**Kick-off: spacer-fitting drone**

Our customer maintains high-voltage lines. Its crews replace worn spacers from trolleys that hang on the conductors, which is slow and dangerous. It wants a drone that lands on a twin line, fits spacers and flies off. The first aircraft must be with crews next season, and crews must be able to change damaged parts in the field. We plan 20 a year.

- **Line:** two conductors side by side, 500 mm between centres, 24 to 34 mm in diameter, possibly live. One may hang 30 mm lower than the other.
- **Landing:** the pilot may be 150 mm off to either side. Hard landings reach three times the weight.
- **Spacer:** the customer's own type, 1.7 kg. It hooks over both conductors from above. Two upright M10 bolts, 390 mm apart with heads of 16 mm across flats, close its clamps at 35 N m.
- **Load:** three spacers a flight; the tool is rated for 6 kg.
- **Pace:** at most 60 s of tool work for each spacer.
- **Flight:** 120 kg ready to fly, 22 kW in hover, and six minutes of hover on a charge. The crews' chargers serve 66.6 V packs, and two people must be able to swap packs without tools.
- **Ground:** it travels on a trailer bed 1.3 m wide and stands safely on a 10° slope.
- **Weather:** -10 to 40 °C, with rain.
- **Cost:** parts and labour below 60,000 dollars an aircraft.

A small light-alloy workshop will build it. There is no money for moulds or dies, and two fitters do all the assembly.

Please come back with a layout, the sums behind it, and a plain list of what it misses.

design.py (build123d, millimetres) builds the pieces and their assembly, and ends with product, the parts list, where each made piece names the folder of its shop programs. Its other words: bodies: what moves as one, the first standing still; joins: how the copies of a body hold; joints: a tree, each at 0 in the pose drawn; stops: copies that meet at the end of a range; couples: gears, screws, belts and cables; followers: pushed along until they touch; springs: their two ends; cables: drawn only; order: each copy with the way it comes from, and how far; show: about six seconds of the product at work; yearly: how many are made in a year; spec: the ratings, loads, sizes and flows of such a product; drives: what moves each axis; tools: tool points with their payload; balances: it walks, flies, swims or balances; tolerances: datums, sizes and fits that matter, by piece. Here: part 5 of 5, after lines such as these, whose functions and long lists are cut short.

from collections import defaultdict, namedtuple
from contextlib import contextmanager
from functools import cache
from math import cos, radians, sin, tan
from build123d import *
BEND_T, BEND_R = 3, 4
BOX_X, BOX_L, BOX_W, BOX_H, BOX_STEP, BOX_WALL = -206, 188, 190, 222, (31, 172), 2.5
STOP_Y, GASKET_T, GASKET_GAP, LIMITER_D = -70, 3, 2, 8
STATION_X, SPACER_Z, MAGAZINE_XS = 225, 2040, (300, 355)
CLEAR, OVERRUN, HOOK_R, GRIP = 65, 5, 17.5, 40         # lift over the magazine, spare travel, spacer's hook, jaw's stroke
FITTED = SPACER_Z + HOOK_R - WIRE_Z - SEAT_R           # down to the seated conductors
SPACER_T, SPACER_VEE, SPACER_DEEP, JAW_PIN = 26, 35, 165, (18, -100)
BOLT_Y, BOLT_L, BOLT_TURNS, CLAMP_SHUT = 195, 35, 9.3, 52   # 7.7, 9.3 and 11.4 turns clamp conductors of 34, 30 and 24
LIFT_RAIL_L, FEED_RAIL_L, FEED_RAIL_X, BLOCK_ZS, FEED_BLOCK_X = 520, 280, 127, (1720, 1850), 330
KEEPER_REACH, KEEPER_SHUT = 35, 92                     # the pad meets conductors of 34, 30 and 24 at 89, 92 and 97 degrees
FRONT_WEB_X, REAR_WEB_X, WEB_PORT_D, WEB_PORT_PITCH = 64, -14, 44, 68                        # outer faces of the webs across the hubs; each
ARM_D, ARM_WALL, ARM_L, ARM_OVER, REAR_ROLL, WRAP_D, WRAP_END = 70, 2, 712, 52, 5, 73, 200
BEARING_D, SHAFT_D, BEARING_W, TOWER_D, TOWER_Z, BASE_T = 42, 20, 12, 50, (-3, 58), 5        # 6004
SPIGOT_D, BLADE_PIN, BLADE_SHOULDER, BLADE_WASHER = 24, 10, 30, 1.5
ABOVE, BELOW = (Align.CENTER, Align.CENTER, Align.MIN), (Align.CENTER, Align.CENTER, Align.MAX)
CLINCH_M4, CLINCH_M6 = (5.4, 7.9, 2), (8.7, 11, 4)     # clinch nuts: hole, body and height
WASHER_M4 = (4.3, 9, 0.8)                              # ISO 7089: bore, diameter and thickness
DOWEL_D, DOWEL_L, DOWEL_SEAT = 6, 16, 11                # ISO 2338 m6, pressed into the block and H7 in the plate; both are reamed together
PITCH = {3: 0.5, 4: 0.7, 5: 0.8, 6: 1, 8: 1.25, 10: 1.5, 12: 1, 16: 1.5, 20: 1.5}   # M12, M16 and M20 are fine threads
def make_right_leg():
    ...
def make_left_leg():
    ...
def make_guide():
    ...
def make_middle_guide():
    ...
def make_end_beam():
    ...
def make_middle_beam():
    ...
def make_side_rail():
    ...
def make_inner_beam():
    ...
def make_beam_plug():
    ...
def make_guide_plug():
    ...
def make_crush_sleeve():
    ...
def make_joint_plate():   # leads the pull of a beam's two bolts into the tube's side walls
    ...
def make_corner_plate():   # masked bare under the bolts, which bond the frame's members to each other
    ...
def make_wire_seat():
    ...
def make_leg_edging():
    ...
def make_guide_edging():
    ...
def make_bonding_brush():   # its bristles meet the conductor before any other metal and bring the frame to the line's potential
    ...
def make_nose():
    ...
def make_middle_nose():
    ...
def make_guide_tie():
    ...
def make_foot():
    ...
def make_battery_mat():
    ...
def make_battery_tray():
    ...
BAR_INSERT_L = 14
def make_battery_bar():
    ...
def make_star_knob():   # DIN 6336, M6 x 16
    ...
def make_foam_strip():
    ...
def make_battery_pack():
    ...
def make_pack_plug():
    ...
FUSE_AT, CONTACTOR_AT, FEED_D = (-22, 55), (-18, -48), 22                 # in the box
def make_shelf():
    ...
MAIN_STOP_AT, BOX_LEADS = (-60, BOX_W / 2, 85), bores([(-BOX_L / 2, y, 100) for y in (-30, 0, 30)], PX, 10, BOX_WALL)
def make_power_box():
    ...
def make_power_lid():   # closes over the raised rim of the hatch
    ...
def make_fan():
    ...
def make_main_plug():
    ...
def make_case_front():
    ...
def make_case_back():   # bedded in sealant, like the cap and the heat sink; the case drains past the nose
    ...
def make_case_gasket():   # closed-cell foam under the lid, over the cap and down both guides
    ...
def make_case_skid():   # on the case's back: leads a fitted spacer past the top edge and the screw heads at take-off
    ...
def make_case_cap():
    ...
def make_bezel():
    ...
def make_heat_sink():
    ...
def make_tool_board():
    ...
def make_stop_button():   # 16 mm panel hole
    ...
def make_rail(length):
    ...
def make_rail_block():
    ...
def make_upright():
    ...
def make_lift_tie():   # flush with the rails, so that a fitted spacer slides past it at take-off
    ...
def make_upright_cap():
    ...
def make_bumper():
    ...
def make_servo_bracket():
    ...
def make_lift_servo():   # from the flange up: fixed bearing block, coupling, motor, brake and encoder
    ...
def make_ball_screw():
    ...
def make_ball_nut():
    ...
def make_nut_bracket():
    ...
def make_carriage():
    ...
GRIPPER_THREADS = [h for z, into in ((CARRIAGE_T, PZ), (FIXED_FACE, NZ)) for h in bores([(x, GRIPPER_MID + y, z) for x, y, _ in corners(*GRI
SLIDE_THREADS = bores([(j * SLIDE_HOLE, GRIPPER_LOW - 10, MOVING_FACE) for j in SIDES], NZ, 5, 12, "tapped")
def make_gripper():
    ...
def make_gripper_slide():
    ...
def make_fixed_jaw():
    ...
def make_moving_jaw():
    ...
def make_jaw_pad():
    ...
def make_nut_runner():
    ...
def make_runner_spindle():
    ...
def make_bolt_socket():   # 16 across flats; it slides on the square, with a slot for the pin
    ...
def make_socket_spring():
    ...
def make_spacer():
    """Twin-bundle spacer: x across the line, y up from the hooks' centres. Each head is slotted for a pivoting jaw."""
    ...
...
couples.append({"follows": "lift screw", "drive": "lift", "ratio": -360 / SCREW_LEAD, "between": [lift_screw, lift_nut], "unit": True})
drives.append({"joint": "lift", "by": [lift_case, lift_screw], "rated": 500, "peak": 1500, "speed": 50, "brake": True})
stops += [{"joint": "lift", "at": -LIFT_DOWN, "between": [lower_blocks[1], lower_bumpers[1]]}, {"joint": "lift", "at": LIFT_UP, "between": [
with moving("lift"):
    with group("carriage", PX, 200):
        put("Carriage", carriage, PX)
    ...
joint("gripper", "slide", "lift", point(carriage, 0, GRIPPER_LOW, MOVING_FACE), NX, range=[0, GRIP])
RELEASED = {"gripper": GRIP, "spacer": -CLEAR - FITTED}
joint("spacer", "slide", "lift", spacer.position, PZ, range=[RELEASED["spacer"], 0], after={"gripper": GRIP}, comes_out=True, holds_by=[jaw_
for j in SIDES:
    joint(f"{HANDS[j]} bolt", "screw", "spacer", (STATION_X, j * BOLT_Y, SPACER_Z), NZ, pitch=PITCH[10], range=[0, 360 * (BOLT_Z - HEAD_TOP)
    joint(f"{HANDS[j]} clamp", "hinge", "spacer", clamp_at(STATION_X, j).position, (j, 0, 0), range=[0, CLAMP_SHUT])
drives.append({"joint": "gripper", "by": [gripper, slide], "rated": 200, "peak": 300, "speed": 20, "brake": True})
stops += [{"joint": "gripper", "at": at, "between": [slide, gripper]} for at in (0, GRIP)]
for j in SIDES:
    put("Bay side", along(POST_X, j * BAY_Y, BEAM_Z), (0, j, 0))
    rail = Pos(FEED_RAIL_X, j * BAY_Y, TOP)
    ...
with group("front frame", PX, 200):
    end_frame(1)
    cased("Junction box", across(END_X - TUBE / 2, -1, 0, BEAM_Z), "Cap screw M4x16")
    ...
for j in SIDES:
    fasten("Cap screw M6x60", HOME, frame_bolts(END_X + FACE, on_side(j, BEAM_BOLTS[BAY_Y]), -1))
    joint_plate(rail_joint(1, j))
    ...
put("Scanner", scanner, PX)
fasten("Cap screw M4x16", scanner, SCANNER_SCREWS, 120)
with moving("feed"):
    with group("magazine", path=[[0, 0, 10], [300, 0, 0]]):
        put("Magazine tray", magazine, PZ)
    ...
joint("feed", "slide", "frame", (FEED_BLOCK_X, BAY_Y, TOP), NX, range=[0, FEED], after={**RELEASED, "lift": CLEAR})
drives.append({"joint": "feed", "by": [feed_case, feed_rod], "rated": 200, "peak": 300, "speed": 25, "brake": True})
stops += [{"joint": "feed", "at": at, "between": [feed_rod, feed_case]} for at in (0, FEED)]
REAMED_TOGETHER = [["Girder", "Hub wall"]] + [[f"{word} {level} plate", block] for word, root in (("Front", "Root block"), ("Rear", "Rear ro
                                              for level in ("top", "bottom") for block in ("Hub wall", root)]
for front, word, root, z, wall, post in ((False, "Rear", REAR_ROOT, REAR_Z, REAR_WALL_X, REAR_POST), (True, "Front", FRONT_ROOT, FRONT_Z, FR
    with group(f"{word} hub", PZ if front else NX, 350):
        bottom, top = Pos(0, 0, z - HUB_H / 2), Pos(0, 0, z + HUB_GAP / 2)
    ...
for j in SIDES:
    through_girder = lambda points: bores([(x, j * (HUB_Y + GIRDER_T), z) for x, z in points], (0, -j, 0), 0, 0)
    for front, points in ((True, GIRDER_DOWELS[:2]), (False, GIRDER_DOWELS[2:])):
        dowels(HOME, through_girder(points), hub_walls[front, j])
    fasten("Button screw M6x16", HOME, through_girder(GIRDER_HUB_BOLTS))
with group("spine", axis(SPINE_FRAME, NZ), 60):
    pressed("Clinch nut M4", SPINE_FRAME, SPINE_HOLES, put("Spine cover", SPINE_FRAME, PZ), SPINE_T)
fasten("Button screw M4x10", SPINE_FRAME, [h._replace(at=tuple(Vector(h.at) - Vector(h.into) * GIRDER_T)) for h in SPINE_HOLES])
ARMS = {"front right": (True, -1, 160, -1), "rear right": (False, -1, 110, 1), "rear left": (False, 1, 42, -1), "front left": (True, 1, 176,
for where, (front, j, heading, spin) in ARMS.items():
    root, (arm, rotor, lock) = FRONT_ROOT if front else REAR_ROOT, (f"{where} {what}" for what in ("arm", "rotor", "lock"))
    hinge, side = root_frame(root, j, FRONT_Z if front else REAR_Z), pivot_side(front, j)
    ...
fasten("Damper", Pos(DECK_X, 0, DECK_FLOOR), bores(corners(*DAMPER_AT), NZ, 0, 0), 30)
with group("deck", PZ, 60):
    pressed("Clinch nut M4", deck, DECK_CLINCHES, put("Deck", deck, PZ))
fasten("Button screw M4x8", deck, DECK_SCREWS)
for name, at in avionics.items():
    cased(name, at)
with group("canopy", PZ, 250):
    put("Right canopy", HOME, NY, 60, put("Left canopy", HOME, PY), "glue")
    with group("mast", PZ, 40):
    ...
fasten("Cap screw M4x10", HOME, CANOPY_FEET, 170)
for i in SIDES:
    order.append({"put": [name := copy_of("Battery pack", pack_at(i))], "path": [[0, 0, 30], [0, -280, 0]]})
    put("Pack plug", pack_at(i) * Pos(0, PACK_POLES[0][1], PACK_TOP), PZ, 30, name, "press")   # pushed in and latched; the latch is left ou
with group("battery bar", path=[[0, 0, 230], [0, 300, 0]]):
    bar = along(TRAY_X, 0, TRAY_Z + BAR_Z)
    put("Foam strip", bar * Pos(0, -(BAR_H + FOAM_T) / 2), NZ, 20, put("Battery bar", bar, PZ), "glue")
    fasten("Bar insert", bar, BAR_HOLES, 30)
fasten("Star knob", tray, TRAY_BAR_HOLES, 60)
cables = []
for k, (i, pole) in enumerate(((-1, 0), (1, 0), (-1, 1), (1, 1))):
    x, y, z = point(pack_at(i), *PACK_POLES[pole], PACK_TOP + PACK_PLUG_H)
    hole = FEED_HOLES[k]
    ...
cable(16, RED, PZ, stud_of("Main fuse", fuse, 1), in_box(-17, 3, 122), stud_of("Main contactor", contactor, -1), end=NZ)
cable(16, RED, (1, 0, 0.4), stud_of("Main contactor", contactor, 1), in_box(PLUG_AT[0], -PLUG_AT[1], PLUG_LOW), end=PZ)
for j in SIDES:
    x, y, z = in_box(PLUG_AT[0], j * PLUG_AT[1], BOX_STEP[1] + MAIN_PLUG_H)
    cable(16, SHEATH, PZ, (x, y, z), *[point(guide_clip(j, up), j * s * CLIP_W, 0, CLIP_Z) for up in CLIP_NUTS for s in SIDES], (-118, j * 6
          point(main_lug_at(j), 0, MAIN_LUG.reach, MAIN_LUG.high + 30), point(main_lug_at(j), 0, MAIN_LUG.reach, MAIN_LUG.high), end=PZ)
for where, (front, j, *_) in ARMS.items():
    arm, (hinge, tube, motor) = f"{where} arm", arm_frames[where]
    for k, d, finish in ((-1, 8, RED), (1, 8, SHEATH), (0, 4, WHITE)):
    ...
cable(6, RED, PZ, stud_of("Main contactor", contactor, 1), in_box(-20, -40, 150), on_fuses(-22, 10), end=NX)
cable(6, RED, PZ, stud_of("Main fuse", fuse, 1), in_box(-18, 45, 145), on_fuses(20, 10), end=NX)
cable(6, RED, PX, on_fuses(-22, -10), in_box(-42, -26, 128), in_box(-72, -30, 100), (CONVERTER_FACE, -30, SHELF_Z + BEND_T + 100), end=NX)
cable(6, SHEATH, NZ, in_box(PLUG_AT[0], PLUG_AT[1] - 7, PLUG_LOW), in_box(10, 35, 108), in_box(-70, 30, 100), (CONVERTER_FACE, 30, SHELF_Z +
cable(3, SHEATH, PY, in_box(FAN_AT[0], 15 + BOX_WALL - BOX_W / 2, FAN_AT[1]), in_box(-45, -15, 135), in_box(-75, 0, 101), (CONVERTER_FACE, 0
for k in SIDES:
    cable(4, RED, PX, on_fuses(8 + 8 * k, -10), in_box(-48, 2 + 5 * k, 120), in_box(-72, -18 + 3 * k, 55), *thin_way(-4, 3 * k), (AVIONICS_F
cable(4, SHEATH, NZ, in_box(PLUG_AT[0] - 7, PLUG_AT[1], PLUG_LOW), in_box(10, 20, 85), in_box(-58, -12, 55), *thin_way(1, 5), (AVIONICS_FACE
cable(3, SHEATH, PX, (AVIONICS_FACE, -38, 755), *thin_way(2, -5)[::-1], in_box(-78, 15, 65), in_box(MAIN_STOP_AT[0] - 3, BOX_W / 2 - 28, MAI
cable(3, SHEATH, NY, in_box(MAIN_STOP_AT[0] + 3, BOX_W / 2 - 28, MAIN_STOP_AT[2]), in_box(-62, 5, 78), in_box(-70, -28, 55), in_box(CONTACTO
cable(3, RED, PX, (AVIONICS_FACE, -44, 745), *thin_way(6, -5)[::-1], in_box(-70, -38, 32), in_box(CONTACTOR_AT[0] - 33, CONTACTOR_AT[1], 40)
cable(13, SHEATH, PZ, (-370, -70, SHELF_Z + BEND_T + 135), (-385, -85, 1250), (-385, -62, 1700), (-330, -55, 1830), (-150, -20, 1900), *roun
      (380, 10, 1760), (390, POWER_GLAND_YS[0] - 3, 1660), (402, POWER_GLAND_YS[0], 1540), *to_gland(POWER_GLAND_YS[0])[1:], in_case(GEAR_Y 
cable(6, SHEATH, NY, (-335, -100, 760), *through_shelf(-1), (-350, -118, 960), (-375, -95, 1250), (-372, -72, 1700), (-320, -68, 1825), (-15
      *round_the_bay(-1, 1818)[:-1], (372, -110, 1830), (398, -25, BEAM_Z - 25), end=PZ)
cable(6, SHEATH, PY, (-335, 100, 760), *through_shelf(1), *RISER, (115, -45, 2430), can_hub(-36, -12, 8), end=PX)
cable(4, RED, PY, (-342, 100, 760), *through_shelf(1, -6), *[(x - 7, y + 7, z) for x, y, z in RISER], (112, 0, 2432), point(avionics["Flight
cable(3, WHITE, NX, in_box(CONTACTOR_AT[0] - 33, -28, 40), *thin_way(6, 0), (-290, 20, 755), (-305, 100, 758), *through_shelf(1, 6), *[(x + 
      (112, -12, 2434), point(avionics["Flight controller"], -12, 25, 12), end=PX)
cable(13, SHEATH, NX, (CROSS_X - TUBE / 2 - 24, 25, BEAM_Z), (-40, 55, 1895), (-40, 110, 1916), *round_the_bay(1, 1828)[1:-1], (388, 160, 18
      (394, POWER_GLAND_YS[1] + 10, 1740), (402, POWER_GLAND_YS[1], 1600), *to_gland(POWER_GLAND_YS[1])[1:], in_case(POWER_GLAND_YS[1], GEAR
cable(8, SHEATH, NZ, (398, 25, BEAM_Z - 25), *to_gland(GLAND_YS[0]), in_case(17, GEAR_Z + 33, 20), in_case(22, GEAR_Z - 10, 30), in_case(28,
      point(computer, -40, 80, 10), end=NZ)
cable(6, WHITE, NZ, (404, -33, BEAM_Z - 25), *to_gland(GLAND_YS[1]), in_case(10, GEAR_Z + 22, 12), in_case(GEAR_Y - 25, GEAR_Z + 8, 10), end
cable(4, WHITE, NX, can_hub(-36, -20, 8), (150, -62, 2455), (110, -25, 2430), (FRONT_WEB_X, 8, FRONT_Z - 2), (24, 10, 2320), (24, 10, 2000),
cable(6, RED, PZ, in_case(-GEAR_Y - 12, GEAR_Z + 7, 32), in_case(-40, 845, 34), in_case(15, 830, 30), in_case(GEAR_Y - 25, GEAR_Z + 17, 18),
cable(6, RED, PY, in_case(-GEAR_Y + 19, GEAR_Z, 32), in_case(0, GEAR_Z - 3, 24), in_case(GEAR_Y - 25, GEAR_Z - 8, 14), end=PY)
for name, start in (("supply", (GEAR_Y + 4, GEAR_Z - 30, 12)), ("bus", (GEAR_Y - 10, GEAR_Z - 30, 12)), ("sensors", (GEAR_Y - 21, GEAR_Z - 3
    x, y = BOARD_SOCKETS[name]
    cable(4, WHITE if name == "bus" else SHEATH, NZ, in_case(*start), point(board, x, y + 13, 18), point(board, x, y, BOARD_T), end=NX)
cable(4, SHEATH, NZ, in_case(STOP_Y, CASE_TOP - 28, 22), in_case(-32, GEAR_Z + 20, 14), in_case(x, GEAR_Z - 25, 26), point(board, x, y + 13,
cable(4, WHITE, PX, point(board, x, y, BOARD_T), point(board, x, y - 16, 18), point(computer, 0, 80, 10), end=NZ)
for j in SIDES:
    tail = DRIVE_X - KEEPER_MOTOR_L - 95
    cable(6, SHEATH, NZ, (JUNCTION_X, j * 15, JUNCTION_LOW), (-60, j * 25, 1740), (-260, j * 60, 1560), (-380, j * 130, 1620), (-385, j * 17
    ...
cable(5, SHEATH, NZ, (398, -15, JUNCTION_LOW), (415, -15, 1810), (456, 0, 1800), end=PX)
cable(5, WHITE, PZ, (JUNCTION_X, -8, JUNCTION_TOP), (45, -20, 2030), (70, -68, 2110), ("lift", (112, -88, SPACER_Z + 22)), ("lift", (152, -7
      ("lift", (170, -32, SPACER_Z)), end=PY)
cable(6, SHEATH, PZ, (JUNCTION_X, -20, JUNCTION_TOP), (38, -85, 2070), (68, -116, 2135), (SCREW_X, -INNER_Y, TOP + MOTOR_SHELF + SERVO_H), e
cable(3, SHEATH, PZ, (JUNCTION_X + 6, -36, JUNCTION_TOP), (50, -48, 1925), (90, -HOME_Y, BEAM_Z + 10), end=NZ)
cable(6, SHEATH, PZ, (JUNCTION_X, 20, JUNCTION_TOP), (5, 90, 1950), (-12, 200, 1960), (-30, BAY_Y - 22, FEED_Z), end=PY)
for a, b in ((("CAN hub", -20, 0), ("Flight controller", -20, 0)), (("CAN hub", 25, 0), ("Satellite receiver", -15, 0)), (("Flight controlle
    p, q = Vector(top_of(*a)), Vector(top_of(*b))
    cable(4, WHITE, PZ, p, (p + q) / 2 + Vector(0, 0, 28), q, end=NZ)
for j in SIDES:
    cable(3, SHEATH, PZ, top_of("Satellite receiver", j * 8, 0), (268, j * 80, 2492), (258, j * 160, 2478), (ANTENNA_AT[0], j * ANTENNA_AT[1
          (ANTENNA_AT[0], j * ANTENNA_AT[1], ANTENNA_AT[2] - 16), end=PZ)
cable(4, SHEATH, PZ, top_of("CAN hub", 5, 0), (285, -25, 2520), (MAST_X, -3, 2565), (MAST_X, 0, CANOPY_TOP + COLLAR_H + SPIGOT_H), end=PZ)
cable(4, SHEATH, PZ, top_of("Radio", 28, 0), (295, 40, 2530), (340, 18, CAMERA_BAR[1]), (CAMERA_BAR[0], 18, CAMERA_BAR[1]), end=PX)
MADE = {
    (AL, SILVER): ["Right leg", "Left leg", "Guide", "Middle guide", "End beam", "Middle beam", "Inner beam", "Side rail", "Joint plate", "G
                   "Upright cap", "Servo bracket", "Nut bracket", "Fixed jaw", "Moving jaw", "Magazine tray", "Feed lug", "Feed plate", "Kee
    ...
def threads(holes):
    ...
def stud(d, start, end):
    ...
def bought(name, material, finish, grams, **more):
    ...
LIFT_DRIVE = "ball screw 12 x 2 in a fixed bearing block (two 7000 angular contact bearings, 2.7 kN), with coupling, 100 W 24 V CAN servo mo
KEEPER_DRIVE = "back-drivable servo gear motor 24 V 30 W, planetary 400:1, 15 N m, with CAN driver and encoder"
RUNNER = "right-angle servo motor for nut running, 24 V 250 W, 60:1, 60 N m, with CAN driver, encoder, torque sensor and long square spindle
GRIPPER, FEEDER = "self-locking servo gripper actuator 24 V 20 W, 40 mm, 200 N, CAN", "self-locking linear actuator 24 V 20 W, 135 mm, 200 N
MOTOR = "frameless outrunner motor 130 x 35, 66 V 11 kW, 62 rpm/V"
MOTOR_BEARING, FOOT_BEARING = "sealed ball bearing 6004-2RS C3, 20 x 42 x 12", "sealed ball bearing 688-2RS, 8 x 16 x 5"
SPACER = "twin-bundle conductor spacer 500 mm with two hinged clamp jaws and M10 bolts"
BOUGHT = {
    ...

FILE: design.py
    "Lift servo": bought(LIFT_DRIVE, "aluminium", "black plastic", 680), "Ball screw": bought(LIFT_DRIVE, "steel", "steel", 480),
    "Ball nut": bought(LIFT_DRIVE, "steel", "steel", 65),
    "Keeper motor": bought(KEEPER_DRIVE, "aluminium", "#dcd6c8 paint", 1100, threads=threads(KEEPER_THREADS)), "Keeper shaft": bought(KEEPER_DRIVE, "steel", "steel", 120),
    "Keeper plug": bought("keyed circular plug M16, 24 V and CAN", "PA6", "#23406e plastic", 45, threads=stud(16, 0, -8)),
    "Nut runner": bought(RUNNER, "aluminium", "#2e3034 paint", 1150), "Runner spindle": bought(RUNNER, "steel", "steel", 160),
    "Bolt socket": bought("deep sliding socket 16 mm for nut runners, 1/2 inch drive, pin slot 3.6", "steel", "blackened steel", 120),
    "Gripper": bought(GRIPPER, "aluminium", "#77787c paint", 680, threads=threads(GRIPPER_THREADS)),
    "Gripper slide": bought(GRIPPER, "steel", "steel", 120, threads=threads(SLIDE_THREADS)),
    "Feed actuator": bought(FEEDER, "aluminium", "#dcd6c8 paint", 600, threads=threads(FEED_THREADS)),
    "Feed rod": bought(FEEDER, "steel", "steel", 160, threads=threads(ROD_THREAD)),
    "Spacer": bought(SPACER, "aluminium", "#f0f0ee paint", 1300, prop=True),
    "Spacer bolt": bought(SPACER, "steel", "zinc steel", 35), "Spacer jaw": bought(SPACER, "steel", "zinc steel", 180),
    **{name: bought(f"carbon fibre tube 70 x 66 x 761 with glass plies outside and inside and a wrapped root, ground and drilled for {use}", "carbon fibre", "#2a2c30 plastic", 555)
       for name, use in (("Arm tube", "a front arm"), ("Rear left tube", "the rear left arm"), ("Rear right tube", "the rear right arm"))},
    "Gasket limiter": bought("spacer washer 4.3 x 8 x 2", "aluminium", "aluminium", 0.2),
    "Arm grommet": bought("rubber grommet 30 x 2", "rubber", "black rubber", 2),
    "Thrust washer": bought("hardened and ground washer 16.2 x 25 x 4", "steel", "blackened steel", 9),
    "Blade washer": bought("PTFE friction washer 10.2 x 36 x 1.5", "PTFE", "white plastic", 3),
    "Blade screw": bought("shoulder screw ISO 7379 10 x 30", "steel", "blackened steel", 32, threads=stud(8, -BLADE_SHOULDER, -BLADE_SHOULDER - 13)),
    "CCW blade": bought("carbon propeller blade 48 x 17 CCW with bonded bush, in balanced pairs", "carbon fibre", "#3a3d40 plastic", 230),
    "CW blade": bought("carbon propeller blade 48 x 17 CW with bonded bush, in balanced pairs", "carbon fibre", "#3a3d40 plastic", 230),
    "Speed controller": bought("potted brushless speed controller 18S 250 A, CAN", "aluminium", "#b9bfc4 paint", 560),
    "Stator": bought(MOTOR, "steel", "copper", 1810),
    "Magnet ring": bought(MOTOR, "steel", "steel", 690),
    "Bearing 6004 inner": bought(MOTOR_BEARING, "steel", "steel", 22), "Bearing 6004 outer": bought(MOTOR_BEARING, "steel", "steel", 47),
    "Bearing 688 inner": bought(FOOT_BEARING, "steel", "steel", 1), "Bearing 688 outer": bought(FOOT_BEARING, "steel", "steel", 3),
    "Cable bush 44": bought("rubber cable bush 44 x 3", "rubber", "black rubber", 2),
    "Cable bush 22": bought("rubber cable bush 22 x 3", "rubber", "black rubber", 1), "Cable bush 16": bought("rubber cable bush 16 x 5", "rubber", "black rubber", 1),
    "Cable bush 10": bought("rubber cable bush 10 x 2.5", "rubber", "black rubber", 0.3), "Bush": bought("flanged bronze bush 12 x 14 x 12", "bronze", "bronze", 5),
    "Pivot screw": bought("shoulder screw ISO 7379 12 x 100", "steel", "blackened steel", 110, threads=stud(10, -HUB_H, -HUB_H - 16))}
STANDARD = {"Cap screw": "ISO4762", "Button screw": "ISO7380", "Sunk screw": "ISO10642", "Set screw": "ISO4026", "Tapping screw": "TAPPING", "Lock nut": "ISO10511",
            "Dowel": "ISO2338", "Standoff": "STANDOFF", "Clinch nut": "CLINCH", "E-clip": "DIN6799", "Insert": "INSERT", "Washer": "ISO7089"}
pieces = {name: {"folder": name.lower().replace(" ", "_"), "material": material, "finish": finish} for (material, finish), names in MADE.items() for name in names}
pieces |= BOUGHT | {name: {"bought": f"{STANDARD[kind]} {size}"} for name in places for kind, _, size in [name.rpartition(" ")] if kind in STANDARD}
pieces |= {f"Thin nut M{d}": {"bought": f"ISO4035 M{d}x{PITCH[d]}"} for d in (12, 16)} | {"Gland": {"bought": "GLAND M16", "finish": "black plastic"}}
pieces["Lock pin"]["threads"] = stud(LOCK_TIP, LOCK_THREAD - LOCK_L, -LOCK_L)

if __name__ == "__main__":
    assembly = Compound(children=[
        *[at * make_nose() for at in places["Nose"]],  # Nose
        *[at * make_guide() for at in places["Guide"]],  # Guide
        *[at * make_rivet_nut() for at in places["Rivet nut M4"]],  # Rivet nut M4
        *[at * make_guide_edging() for at in places["Guide edging"]],  # Guide edging
        *[at * make_sunk_screw() for at in places["Sunk screw M4x16"]],  # Sunk screw M4x16
        *[at * make_crush_sleeve() for at in places["Crush sleeve"]],  # Crush sleeve
        *[at * make_end_beam() for at in places["End beam"]],  # End beam
        *[at * make_right_leg() for at in places["Right leg"]],  # Right leg
        *[at * make_foot() for at in places["Foot"]],  # Foot
        *[at * make_tapping_screw(13) for at in places["Tapping screw 4.2x13"]],  # Tapping screw 4.2x13
        *[at * make_leg_edging() for at in places["Leg edging"]],  # Leg edging
        *[at * make_wire_seat() for at in places["Wire seat"]],  # Wire seat
        *[at * make_corner_plate() for at in places["Corner plate"]],  # Corner plate
        *[at * make_cap_screw(6, 55) for at in places["Cap screw M6x55"]],  # Cap screw M6x55
        *[at * make_nut(6) for at in places["Lock nut M6"]],  # Lock nut M6
        *[at * make_seat_switch() for at in places["Seat switch"]],  # Seat switch
        *[at * make_nut(12, thin=True) for at in places["Thin nut M12"]],  # Thin nut M12
        *[at * make_left_leg() for at in places["Left leg"]],  # Left leg
        *[at * make_inner_beam() for at in places["Inner beam"]],  # Inner beam
        *[at * make_beam_plug() for at in places["Beam plug"]],  # Beam plug
        *[at * make_button_screw(5, 10) for at in places["Button screw M5x10"]],  # Button screw M5x10
        *[at * make_cap_screw(6, 60) for at in places["Cap screw M6x60"]],  # Cap screw M6x60
        *[at * make_middle_guide() for at in places["Middle guide"]],  # Middle guide
        *[at * make_cable_clip() for at in places["Cable clip"]],  # Cable clip
        *[at * make_button_screw(4, 12) for at in places["Button screw M4x12"]],  # Button screw M4x12
        *[at * make_guide_plug() for at in places["Guide plug"]],  # Guide plug
        *[at * make_girder() for at in places["Girder"]],  # Girder
        *[at * make_cap_screw(6, 70) for at in places["Cap screw M6x70"]],  # Cap screw M6x70
        places["Middle nose"][0] * make_middle_nose(),  # Middle nose-1
        *[at * make_button_screw(6, 50) for at in places["Button screw M6x50"]],  # Button screw M6x50
        places["Guide tie"][0] * make_guide_tie(),  # Guide tie-1
        places["Battery tray"][0] * make_battery_tray(),  # Battery tray-1
        places["Battery mat"][0] * make_battery_mat(),  # Battery mat-1
        *[at * make_button_screw(6, 55) for at in places["Button screw M6x55"]],  # Button screw M6x55
        places["Shelf"][0] * make_shelf(),  # Shelf-1
        *[at * make_cable_bush(FEED_D, BEND_T) for at in places["Cable bush 22"]],  # Cable bush 22
        places["Avionics converter"][0] * make_unit("Avionics converter"),  # Avionics converter-1
        places["Tool converter"][0] * make_unit("Tool converter"),  # Tool converter-1
        *[at * make_cap_screw(4, 20) for at in places["Cap screw M4x20"]],  # Cap screw M4x20
        *[at * make_nut(4) for at in places["Lock nut M4"]],  # Lock nut M4
        places["Main fuse"][0] * make_unit("Main fuse"),  # Main fuse-1
        *[at * make_cap_screw(4, 16) for at in places["Cap screw M4x16"]],  # Cap screw M4x16
        places["Main contactor"][0] * make_unit("Main contactor"),  # Main contactor-1
        places["Power box"][0] * make_power_box(),  # Power box-1
        *[at * make_cable_bush(BOX_LEADS[0].d, BOX_WALL) for at in places["Cable bush 10"]],  # Cable bush 10
        places["Fan"][0] * make_fan(),  # Fan-1
        *[at * make_button_screw(4, 25) for at in places["Button screw M4x25"]],  # Button screw M4x25
        *[at * make_stop_button() for at in places["Stop button"]],  # Stop button
        *[at * make_nut(16, thin=True) for at in places["Thin nut M16"]],  # Thin nut M16
        places["Plus plug"][0] * make_main_plug(),  # Plus plug-1
        places["Minus plug"][0] * make_main_plug(),  # Minus plug-1
        places["Middle beam"][0] * make_middle_beam(),  # Middle beam-1
        places["Servo bracket"][0] * make_servo_bracket(),  # Servo bracket-1
        *[at * make_joint_plate() for at in places["Joint plate"]],  # Joint plate
        places["Home switch"][0] * make_unit("Home switch"),  # Home switch-1
        *[at * make_unit("Junction box") for at in places["Junction box"]],  # Junction box
        *[at * make_keeper_motor() for at in places["Keeper motor"]],  # Keeper motor
        *[at * make_keeper_shaft() for at in places["Keeper shaft"]],  # Keeper shaft
        *[at * make_keeper_plug() for at in places["Keeper plug"]],  # Keeper plug
        *[at * make_keeper_plate() for at in places["Keeper plate"]],  # Keeper plate
        *[at * make_button_screw(5, 16) for at in places["Button screw M5x16"]],  # Button screw M5x16
        *[at * make_keeper_arm() for at in places["Keeper arm"]],  # Keeper arm
        *[at * make_pin(5, 10, BELOW) for at in places["Set screw M5x10"]],  # Set screw M5x10
        *[at * make_keeper_pad() for at in places["Keeper pad"]],  # Keeper pad
        *[at * make_upright() for at in places["Upright"]],  # Upright
        *[at * make_rail(LIFT_RAIL_L) for at in places["Lift rail"]],  # Lift rail
        *[at * make_rail_block() for at in places["Lift block"]],  # Lift block
        places["Lift servo"][0] * make_lift_servo(),  # Lift servo-1
        places["Ball screw"][0] * make_ball_screw(),  # Ball screw-1
        places["Ball nut"][0] * make_ball_nut(),  # Ball nut-1
        places["Nut bracket"][0] * make_nut_bracket(),  # Nut bracket-1
        places["Lift tie"][0] * make_lift_tie(),  # Lift tie-1
        places["Bearing 688 inner"][0] * make_ring(8, 10.6, 5),  # Bearing 688 inner-1
        places["Bearing 688 outer"][0] * make_ring(10.7, 16, 5),  # Bearing 688 outer-1
        *[at * make_bumper() for at in places["Bumper"]],  # Bumper
        *[at * make_cap_screw(5, 16) for at in places["Cap screw M5x16"]],  # Cap screw M5x16
        places["E-clip 6"][0] * make_e_clip(),  # E-clip 6-1
        *[at * make_upright_cap() for at in places["Upright cap"]],  # Upright cap
        places["Carriage"][0] * make_carriage(),  # Carriage-1
        places["Gripper"][0] * make_gripper(),  # Gripper-1
        places["Gripper slide"][0] * make_gripper_slide(),  # Gripper slide-1
        *[at * make_button_screw(5, 12) for at in places["Button screw M5x12"]],  # Button screw M5x12
        places["Moving jaw"][0] * make_moving_jaw(),  # Moving jaw-1
        *[at * make_pin(8, 28) for at in places["Dowel 8x28"]],  # Dowel 8x28
        *[at * make_jaw_pad() for at in places["Jaw pad"]],  # Jaw pad
        *[at * make_spacer() for at in places["Spacer"]],  # Spacer
        *[at * make_spacer_bolt() for at in places["Spacer bolt"]],  # Spacer bolt
        places["Fixed jaw"][0] * make_fixed_jaw(),  # Fixed jaw-1
        *[at * make_nut_runner() for at in places["Nut runner"]],  # Nut runner
        *[at * make_runner_spindle() for at in places["Runner spindle"]],  # Runner spindle
        *[at * make_bolt_socket() for at in places["Bolt socket"]],  # Bolt socket
        *[at * make_pin(3, 24) for at in places["Spring pin"]],  # Spring pin
        *[at * make_cap_screw(5, 20) for at in places["Cap screw M5x20"]],  # Cap screw M5x20
        *[at * make_nut(5) for at in places["Lock nut M5"]],  # Lock nut M5
        *[at * make_cap_screw(4, 8) for at in places["Cap screw M4x8"]],  # Cap screw M4x8
        *[at * make_bay_side() for at in places["Bay side"]],  # Bay side
        *[at * make_rail(FEED_RAIL_L) for at in places["Feed rail"]],  # Feed rail
        *[at * make_rail_block() for at in places["Feed block"]],  # Feed block
        *[at * make_side_rail() for at in places["Side rail"]],  # Side rail
        places["Feed actuator"][0] * make_feed_actuator(),  # Feed actuator-1
        places["Feed rod"][0] * make_feed_rod(),  # Feed rod-1
        places["Feed plate"][0] * make_feed_plate(),  # Feed plate-1
        *[at * make_cap_screw(4, 12) for at in places["Cap screw M4x12"]],  # Cap screw M4x12
        places["Case back"][0] * make_case_back(),  # Case back-1
        *[at * make_ring(3, 4.2, 8) for at in places["Standoff M3x8"]],  # Standoff M3x8
        *[at * make_clinch_nut(4, *CLINCH_M4) for at in places["Clinch nut M4"]],  # Clinch nut M4
        places["Tool board"][0] * make_tool_board(),  # Tool board-1
        *[at * make_button_screw(3, 6) for at in places["Button screw M3x6"]],  # Button screw M3x6
        places["Tool contactor"][0] * make_unit("Tool contactor"),  # Tool contactor-1
        *[at * make_cap_screw(4, 10) for at in places["Cap screw M4x10"]],  # Cap screw M4x10
        places["Terminal block"][0] * make_unit("Terminal block"),  # Terminal block-1
        places["Case cap"][0] * make_case_cap(),  # Case cap-1
        *[at * make_gland() for at in places["Gland"]],  # Gland
        places["Case front"][0] * make_case_front(),  # Case front-1
        places["Heat sink"][0] * make_heat_sink(),  # Heat sink-1
        places["Bezel"][0] * make_bezel(),  # Bezel-1
        *[at * make_button_screw(4, 10) for at in places["Button screw M4x10"]],  # Button screw M4x10
        places["Vision computer"][0] * make_unit("Vision computer"),  # Vision computer-1
        *[at * make_seat_camera() for at in places["Seat camera"]],  # Seat camera
        places["Scanner"][0] * make_scanner(),  # Scanner-1
        places["Magazine tray"][0] * make_magazine_tray(),  # Magazine tray-1
        *[at * make_cradle() for at in places["Cradle"]],  # Cradle
        *[at * make_ring(8, 9, 12, BELOW) for at in places["Insert M8x12"]],  # Insert M8x12
        places["Feed lug"][0] * make_feed_lug(),  # Feed lug-1
        places["Cap screw M6x30"][0] * make_cap_screw(6, 30),  # Cap screw M6x30-1
        *[at * make_ball_plunger() for at in places["Ball plunger"]],  # Ball plunger
        places["Rear bottom plate"][0] * make_rear_bottom_plate(),  # Rear bottom plate-1
        *[at * make_anchor_nut() for at in places["Anchor nut"]],  # Anchor nut
        *[at * make_button_screw(4, 6) for at in places["Button screw M4x6"]],  # Button screw M4x6
        *[at * make_button_screw(4, 8) for at in places["Button screw M4x8"]],  # Button screw M4x8
        *[at * make_hub_wall() for at in places["Hub wall"]],  # Hub wall
        *[at * make_hub_post() for at in places["Hub post"]],  # Hub post
        *[at * make_root_block() for at in places["Root block"]],  # Root block
        *[at * make_button_screw(6, 20) for at in places["Button screw M6x20"]],  # Button screw M6x20
        *[at * make_insulator() for at in places["Insulator"]],  # Insulator
        *[at * make_busbar() for at in places["Busbar"]],  # Busbar
        *[at * make_cable_lug(BRANCH_LUG) for at in places["Cable lug"]],  # Cable lug
        places["Rear top plate"][0] * make_rear_top_plate(),  # Rear top plate-1
        places["Front bottom plate"][0] * make_front_bottom_plate(),  # Front bottom plate-1
        places["Front top plate"][0] * make_front_top_plate(),  # Front top plate-1
        *[at * make_button_screw(6, 16) for at in places["Button screw M6x16"]],  # Button screw M6x16
        places["Spine cover"][0] * make_spine_cover(),  # Spine cover-1
        *[at * make_arm_socket() for at in places["Arm socket"]],  # Arm socket
        *[at * make_bush() for at in places["Bush"]],  # Bush
        *[at * make_arm_tube(0) for at in places["Arm tube"]],  # Arm tube
        *[at * make_motor_mount() for at in places["Motor mount"]],  # Motor mount
        *[at * make_arm_cap() for at in places["Arm cap"]],  # Arm cap
        *[at * make_saddle() for at in places["Saddle"]],  # Saddle
        *[at * make_saddle_strap() for at in places["Saddle strap"]],  # Saddle strap
        *[at * make_tapping_screw(19) for at in places["Tapping screw 4.2x19"]],  # Tapping screw 4.2x19
        *[at * make_speed_controller() for at in places["Speed controller"]],  # Speed controller
        *[at * make_motor_base() for at in places["Motor base"]],  # Motor base
        *[at * make_ring(SHAFT_D, 27, BEARING_W) for at in places["Bearing 6004 inner"]],  # Bearing 6004 inner
        *[at * make_ring(27.1, BEARING_D, BEARING_W) for at in places["Bearing 6004 outer"]],  # Bearing 6004 outer
        *[at * make_bearing_spacer() for at in places["Bearing spacer"]],  # Bearing spacer
        *[at * make_rotor_shaft() for at in places["Rotor shaft"]],  # Rotor shaft
        *[at * make_nut(16) for at in places["Lock nut M16x1.5"]],  # Lock nut M16x1.5
        *[at * make_cap_screw(6, 16) for at in places["Cap screw M6x16"]],  # Cap screw M6x16
        *[at * make_cable_bush(LEAD_HOLES[0].d, BASE_T) for at in places["Cable bush 16"]],  # Cable bush 16
        *[at * make_stator() for at in places["Stator"]],  # Stator
        *[at * make_cap_screw(5, 45) for at in places["Cap screw M5x45"]],  # Cap screw M5x45
        *[at * make_motor_bell() for at in places["Motor bell"]],  # Motor bell
        *[at * make_magnet_ring() for at in places["Magnet ring"]],  # Magnet ring
        *[at * make_rotor_neck() for at in places["Rotor neck"]],  # Rotor neck
        *[at * make_blade_clamp() for at in places["Blade clamp"]],  # Blade clamp
        *[at * make_ccw_blade() for at in places["CCW blade"]],  # CCW blade
        *[at * make_nut(8) for at in places["Lock nut M8"]],  # Lock nut M8
        *[at * make_pivot_screw() for at in places["Pivot screw"]],  # Pivot screw
        *[at * make_nut(10) for at in places["Lock nut M10"]],  # Lock nut M10
        *[at * make_lock_pin() for at in places["Lock pin"]],  # Lock pin
        *[at * make_cw_blade() for at in places["CW blade"]],  # CW blade
        *[at * make_damper() for at in places["Damper"]],  # Damper
        places["Deck"][0] * make_deck(),  # Deck-1
        places["Flight controller"][0] * make_unit("Flight controller"),  # Flight controller-1
        places["Satellite receiver"][0] * make_unit("Satellite receiver"),  # Satellite receiver-1
        places["Radio"][0] * make_unit("Radio"),  # Radio-1
        places["CAN hub"][0] * make_unit("CAN hub"),  # CAN hub-1
        places["Left canopy"][0] * make_left_canopy(),  # Left canopy-1
        places["Right canopy"][0] * make_right_canopy(),  # Right canopy-1
        places["Mast collar"][0] * make_mast_collar(),  # Mast collar-1
        places["Radar"][0] * make_radar(),  # Radar-1
        places["Radome"][0] * make_radome(),  # Radome-1
        *[at * make_antenna() for at in places["Antenna"]],  # Antenna
        places["Stereo camera"][0] * make_stereo_camera(),  # Stereo camera-1
        *[at * make_cap_screw(4, 30) for at in places["Cap screw M4x30"]],  # Cap screw M4x30
        *[at * make_battery_pack() for at in places["Battery pack"]],  # Battery pack
        *[at * make_pack_plug() for at in places["Pack plug"]],  # Pack plug
        places["Battery bar"][0] * make_battery_bar(),  # Battery bar-1
        places["Foam strip"][0] * make_foam_strip(),  # Foam strip-1
        *[at * make_edging_screw() for at in places["Edging screw"]],  # Edging screw
        *[at * make_bonding_brush() for at in places["Bonding brush"]],  # Bonding brush
        *[at * make_case_gasket() for at in places["Case gasket"]],  # Case gasket
        *[at * make_case_skid() for at in places["Case skid"]],  # Case skid
        *[at * make_spacer_jaw() for at in places["Spacer jaw"]],  # Spacer jaw
        *[at * make_socket_spring() for at in places["Socket spring"]],  # Socket spring
        *[at * make_shear_web() for at in places["Shear web"]],  # Shear web
        *[at * make_rear_root_block() for at in places["Rear root block"]],  # Rear root block
        *[at * make_pin(DOWEL_D, DOWEL_L) for at in places["Dowel 6x16"]],  # Dowel 6x16
        *[at * make_arm_tube(-REAR_ROLL) for at in places["Rear left tube"]],  # Rear left tube
        *[at * make_arm_tube(REAR_ROLL) for at in places["Rear right tube"]],  # Rear right tube
        *[at * make_arm_grommet() for at in places["Arm grommet"]],  # Arm grommet
        *[at * make_cap_screw(6, 90) for at in places["Cap screw M6x90"]],  # Cap screw M6x90
        *[at * make_ring(*THRUST_WASHER) for at in places["Thrust washer"]],  # Thrust washer
        *[at * make_clamp_spacer() for at in places["Clamp spacer"]],  # Clamp spacer
        *[at * make_ring(BLADE_PIN + 0.2, 36, BLADE_WASHER) for at in places["Blade washer"]],  # Blade washer
        *[at * make_blade_screw() for at in places["Blade screw"]],  # Blade screw
        *[at * make_cable_lug(MAIN_LUG) for at in places["Main lug"]],  # Main lug
        *[at * make_cap_screw(10, 25) for at in places["Cap screw M10x25"]],  # Cap screw M10x25
        *[at * make_busbar_box() for at in places["Busbar box"]],  # Busbar box
        *[at * make_busbar_lid() for at in places["Busbar lid"]],  # Busbar lid
        *[at * make_power_lid() for at in places["Power lid"]],  # Power lid
        *[at * make_unit("Branch fuses") for at in places["Branch fuses"]],  # Branch fuses
        *[at * make_star_knob() for at in places["Star knob"]],  # Star knob
        *[at * make_ring(6, 10, BAR_INSERT_L, BELOW) for at in places["Bar insert"]],  # Bar insert
        *[at * make_chin() for at in places["Chin"]],  # Chin
        *[at * make_clinch_nut(6, *CLINCH_M6) for at in places["Clinch nut M6"]],  # Clinch nut M6
        *[at * make_ring(4.3, LIMITER_D, GASKET_GAP) for at in places["Gasket limiter"]],  # Gasket limiter

        *[at * make_cable_bush(WEB_PORT_D, BEND_T) for at in places["Cable bush 44"]],  # Cable bush 44
        *[at * make_ring(*WASHER_M4) for at in places["Washer M4"]],  # Washer M4
        *[at * make_button_screw(5, 14) for at in places["Button screw M5x14"]],  # Button screw M5x14
        *[at * make_power_gland() for at in places["Power gland"]],  # Power gland
    ])

rotors = lambda angle: {f"{where} rotor": angle for where in ARMS}
pair = lambda what, value: {f"{hand} {what}": value for hand in HANDS.values()}
product = {
    "name": "Line-landing spacer drone", "yearly": 20, "balances": True,
    "pieces": pieces, "bodies": bodies, "joins": joins, "joints": joints, "drives": drives, "stops": stops, "couples": couples, "followers": followers, "springs": springs,
    "cables": cables, "order": order, "tolerances": {"together": REAMED_TOGETHER},
    "tools": [{"on": "Fixed jaw-1", "at": [STATION_X, 0, SPACER_Z + JAW_PIN[1]], "payload_kg": 6}],
    "show": [{"move": rotors(1080), "seconds": 1, "steady": True},                                          # descend onto the line
             {"move": {**rotors(1620), **pair("keeper", KEEPER_SHUT)}, "seconds": 0.8},                     # press the conductors into the seats
             {"move": {**rotors(1980), "lift": -FITTED}, "seconds": 1.1},                                   # lower the spacer onto them
             {"move": {**rotors(2250), **pair("runner", 360 * BOLT_TURNS)}, "seconds": 1, "steady": True},  # the bolts swing the jaws under the conductors
             {"move": {**rotors(2400), "gripper": GRIP}, "seconds": 0.4},
             {"move": {**rotors(2760), "lift": CLEAR, "spacer": RELEASED["spacer"]}, "seconds": 1.1},       # the spacer stays on the line
             {"move": {**rotors(3600), **pair("keeper", 0), "feed": MAGAZINE_XS[0] - STATION_X}, "seconds": 0.9}],
    "spec": {"grams": 120000, "volts": 66.6, "watts": 22000},
}
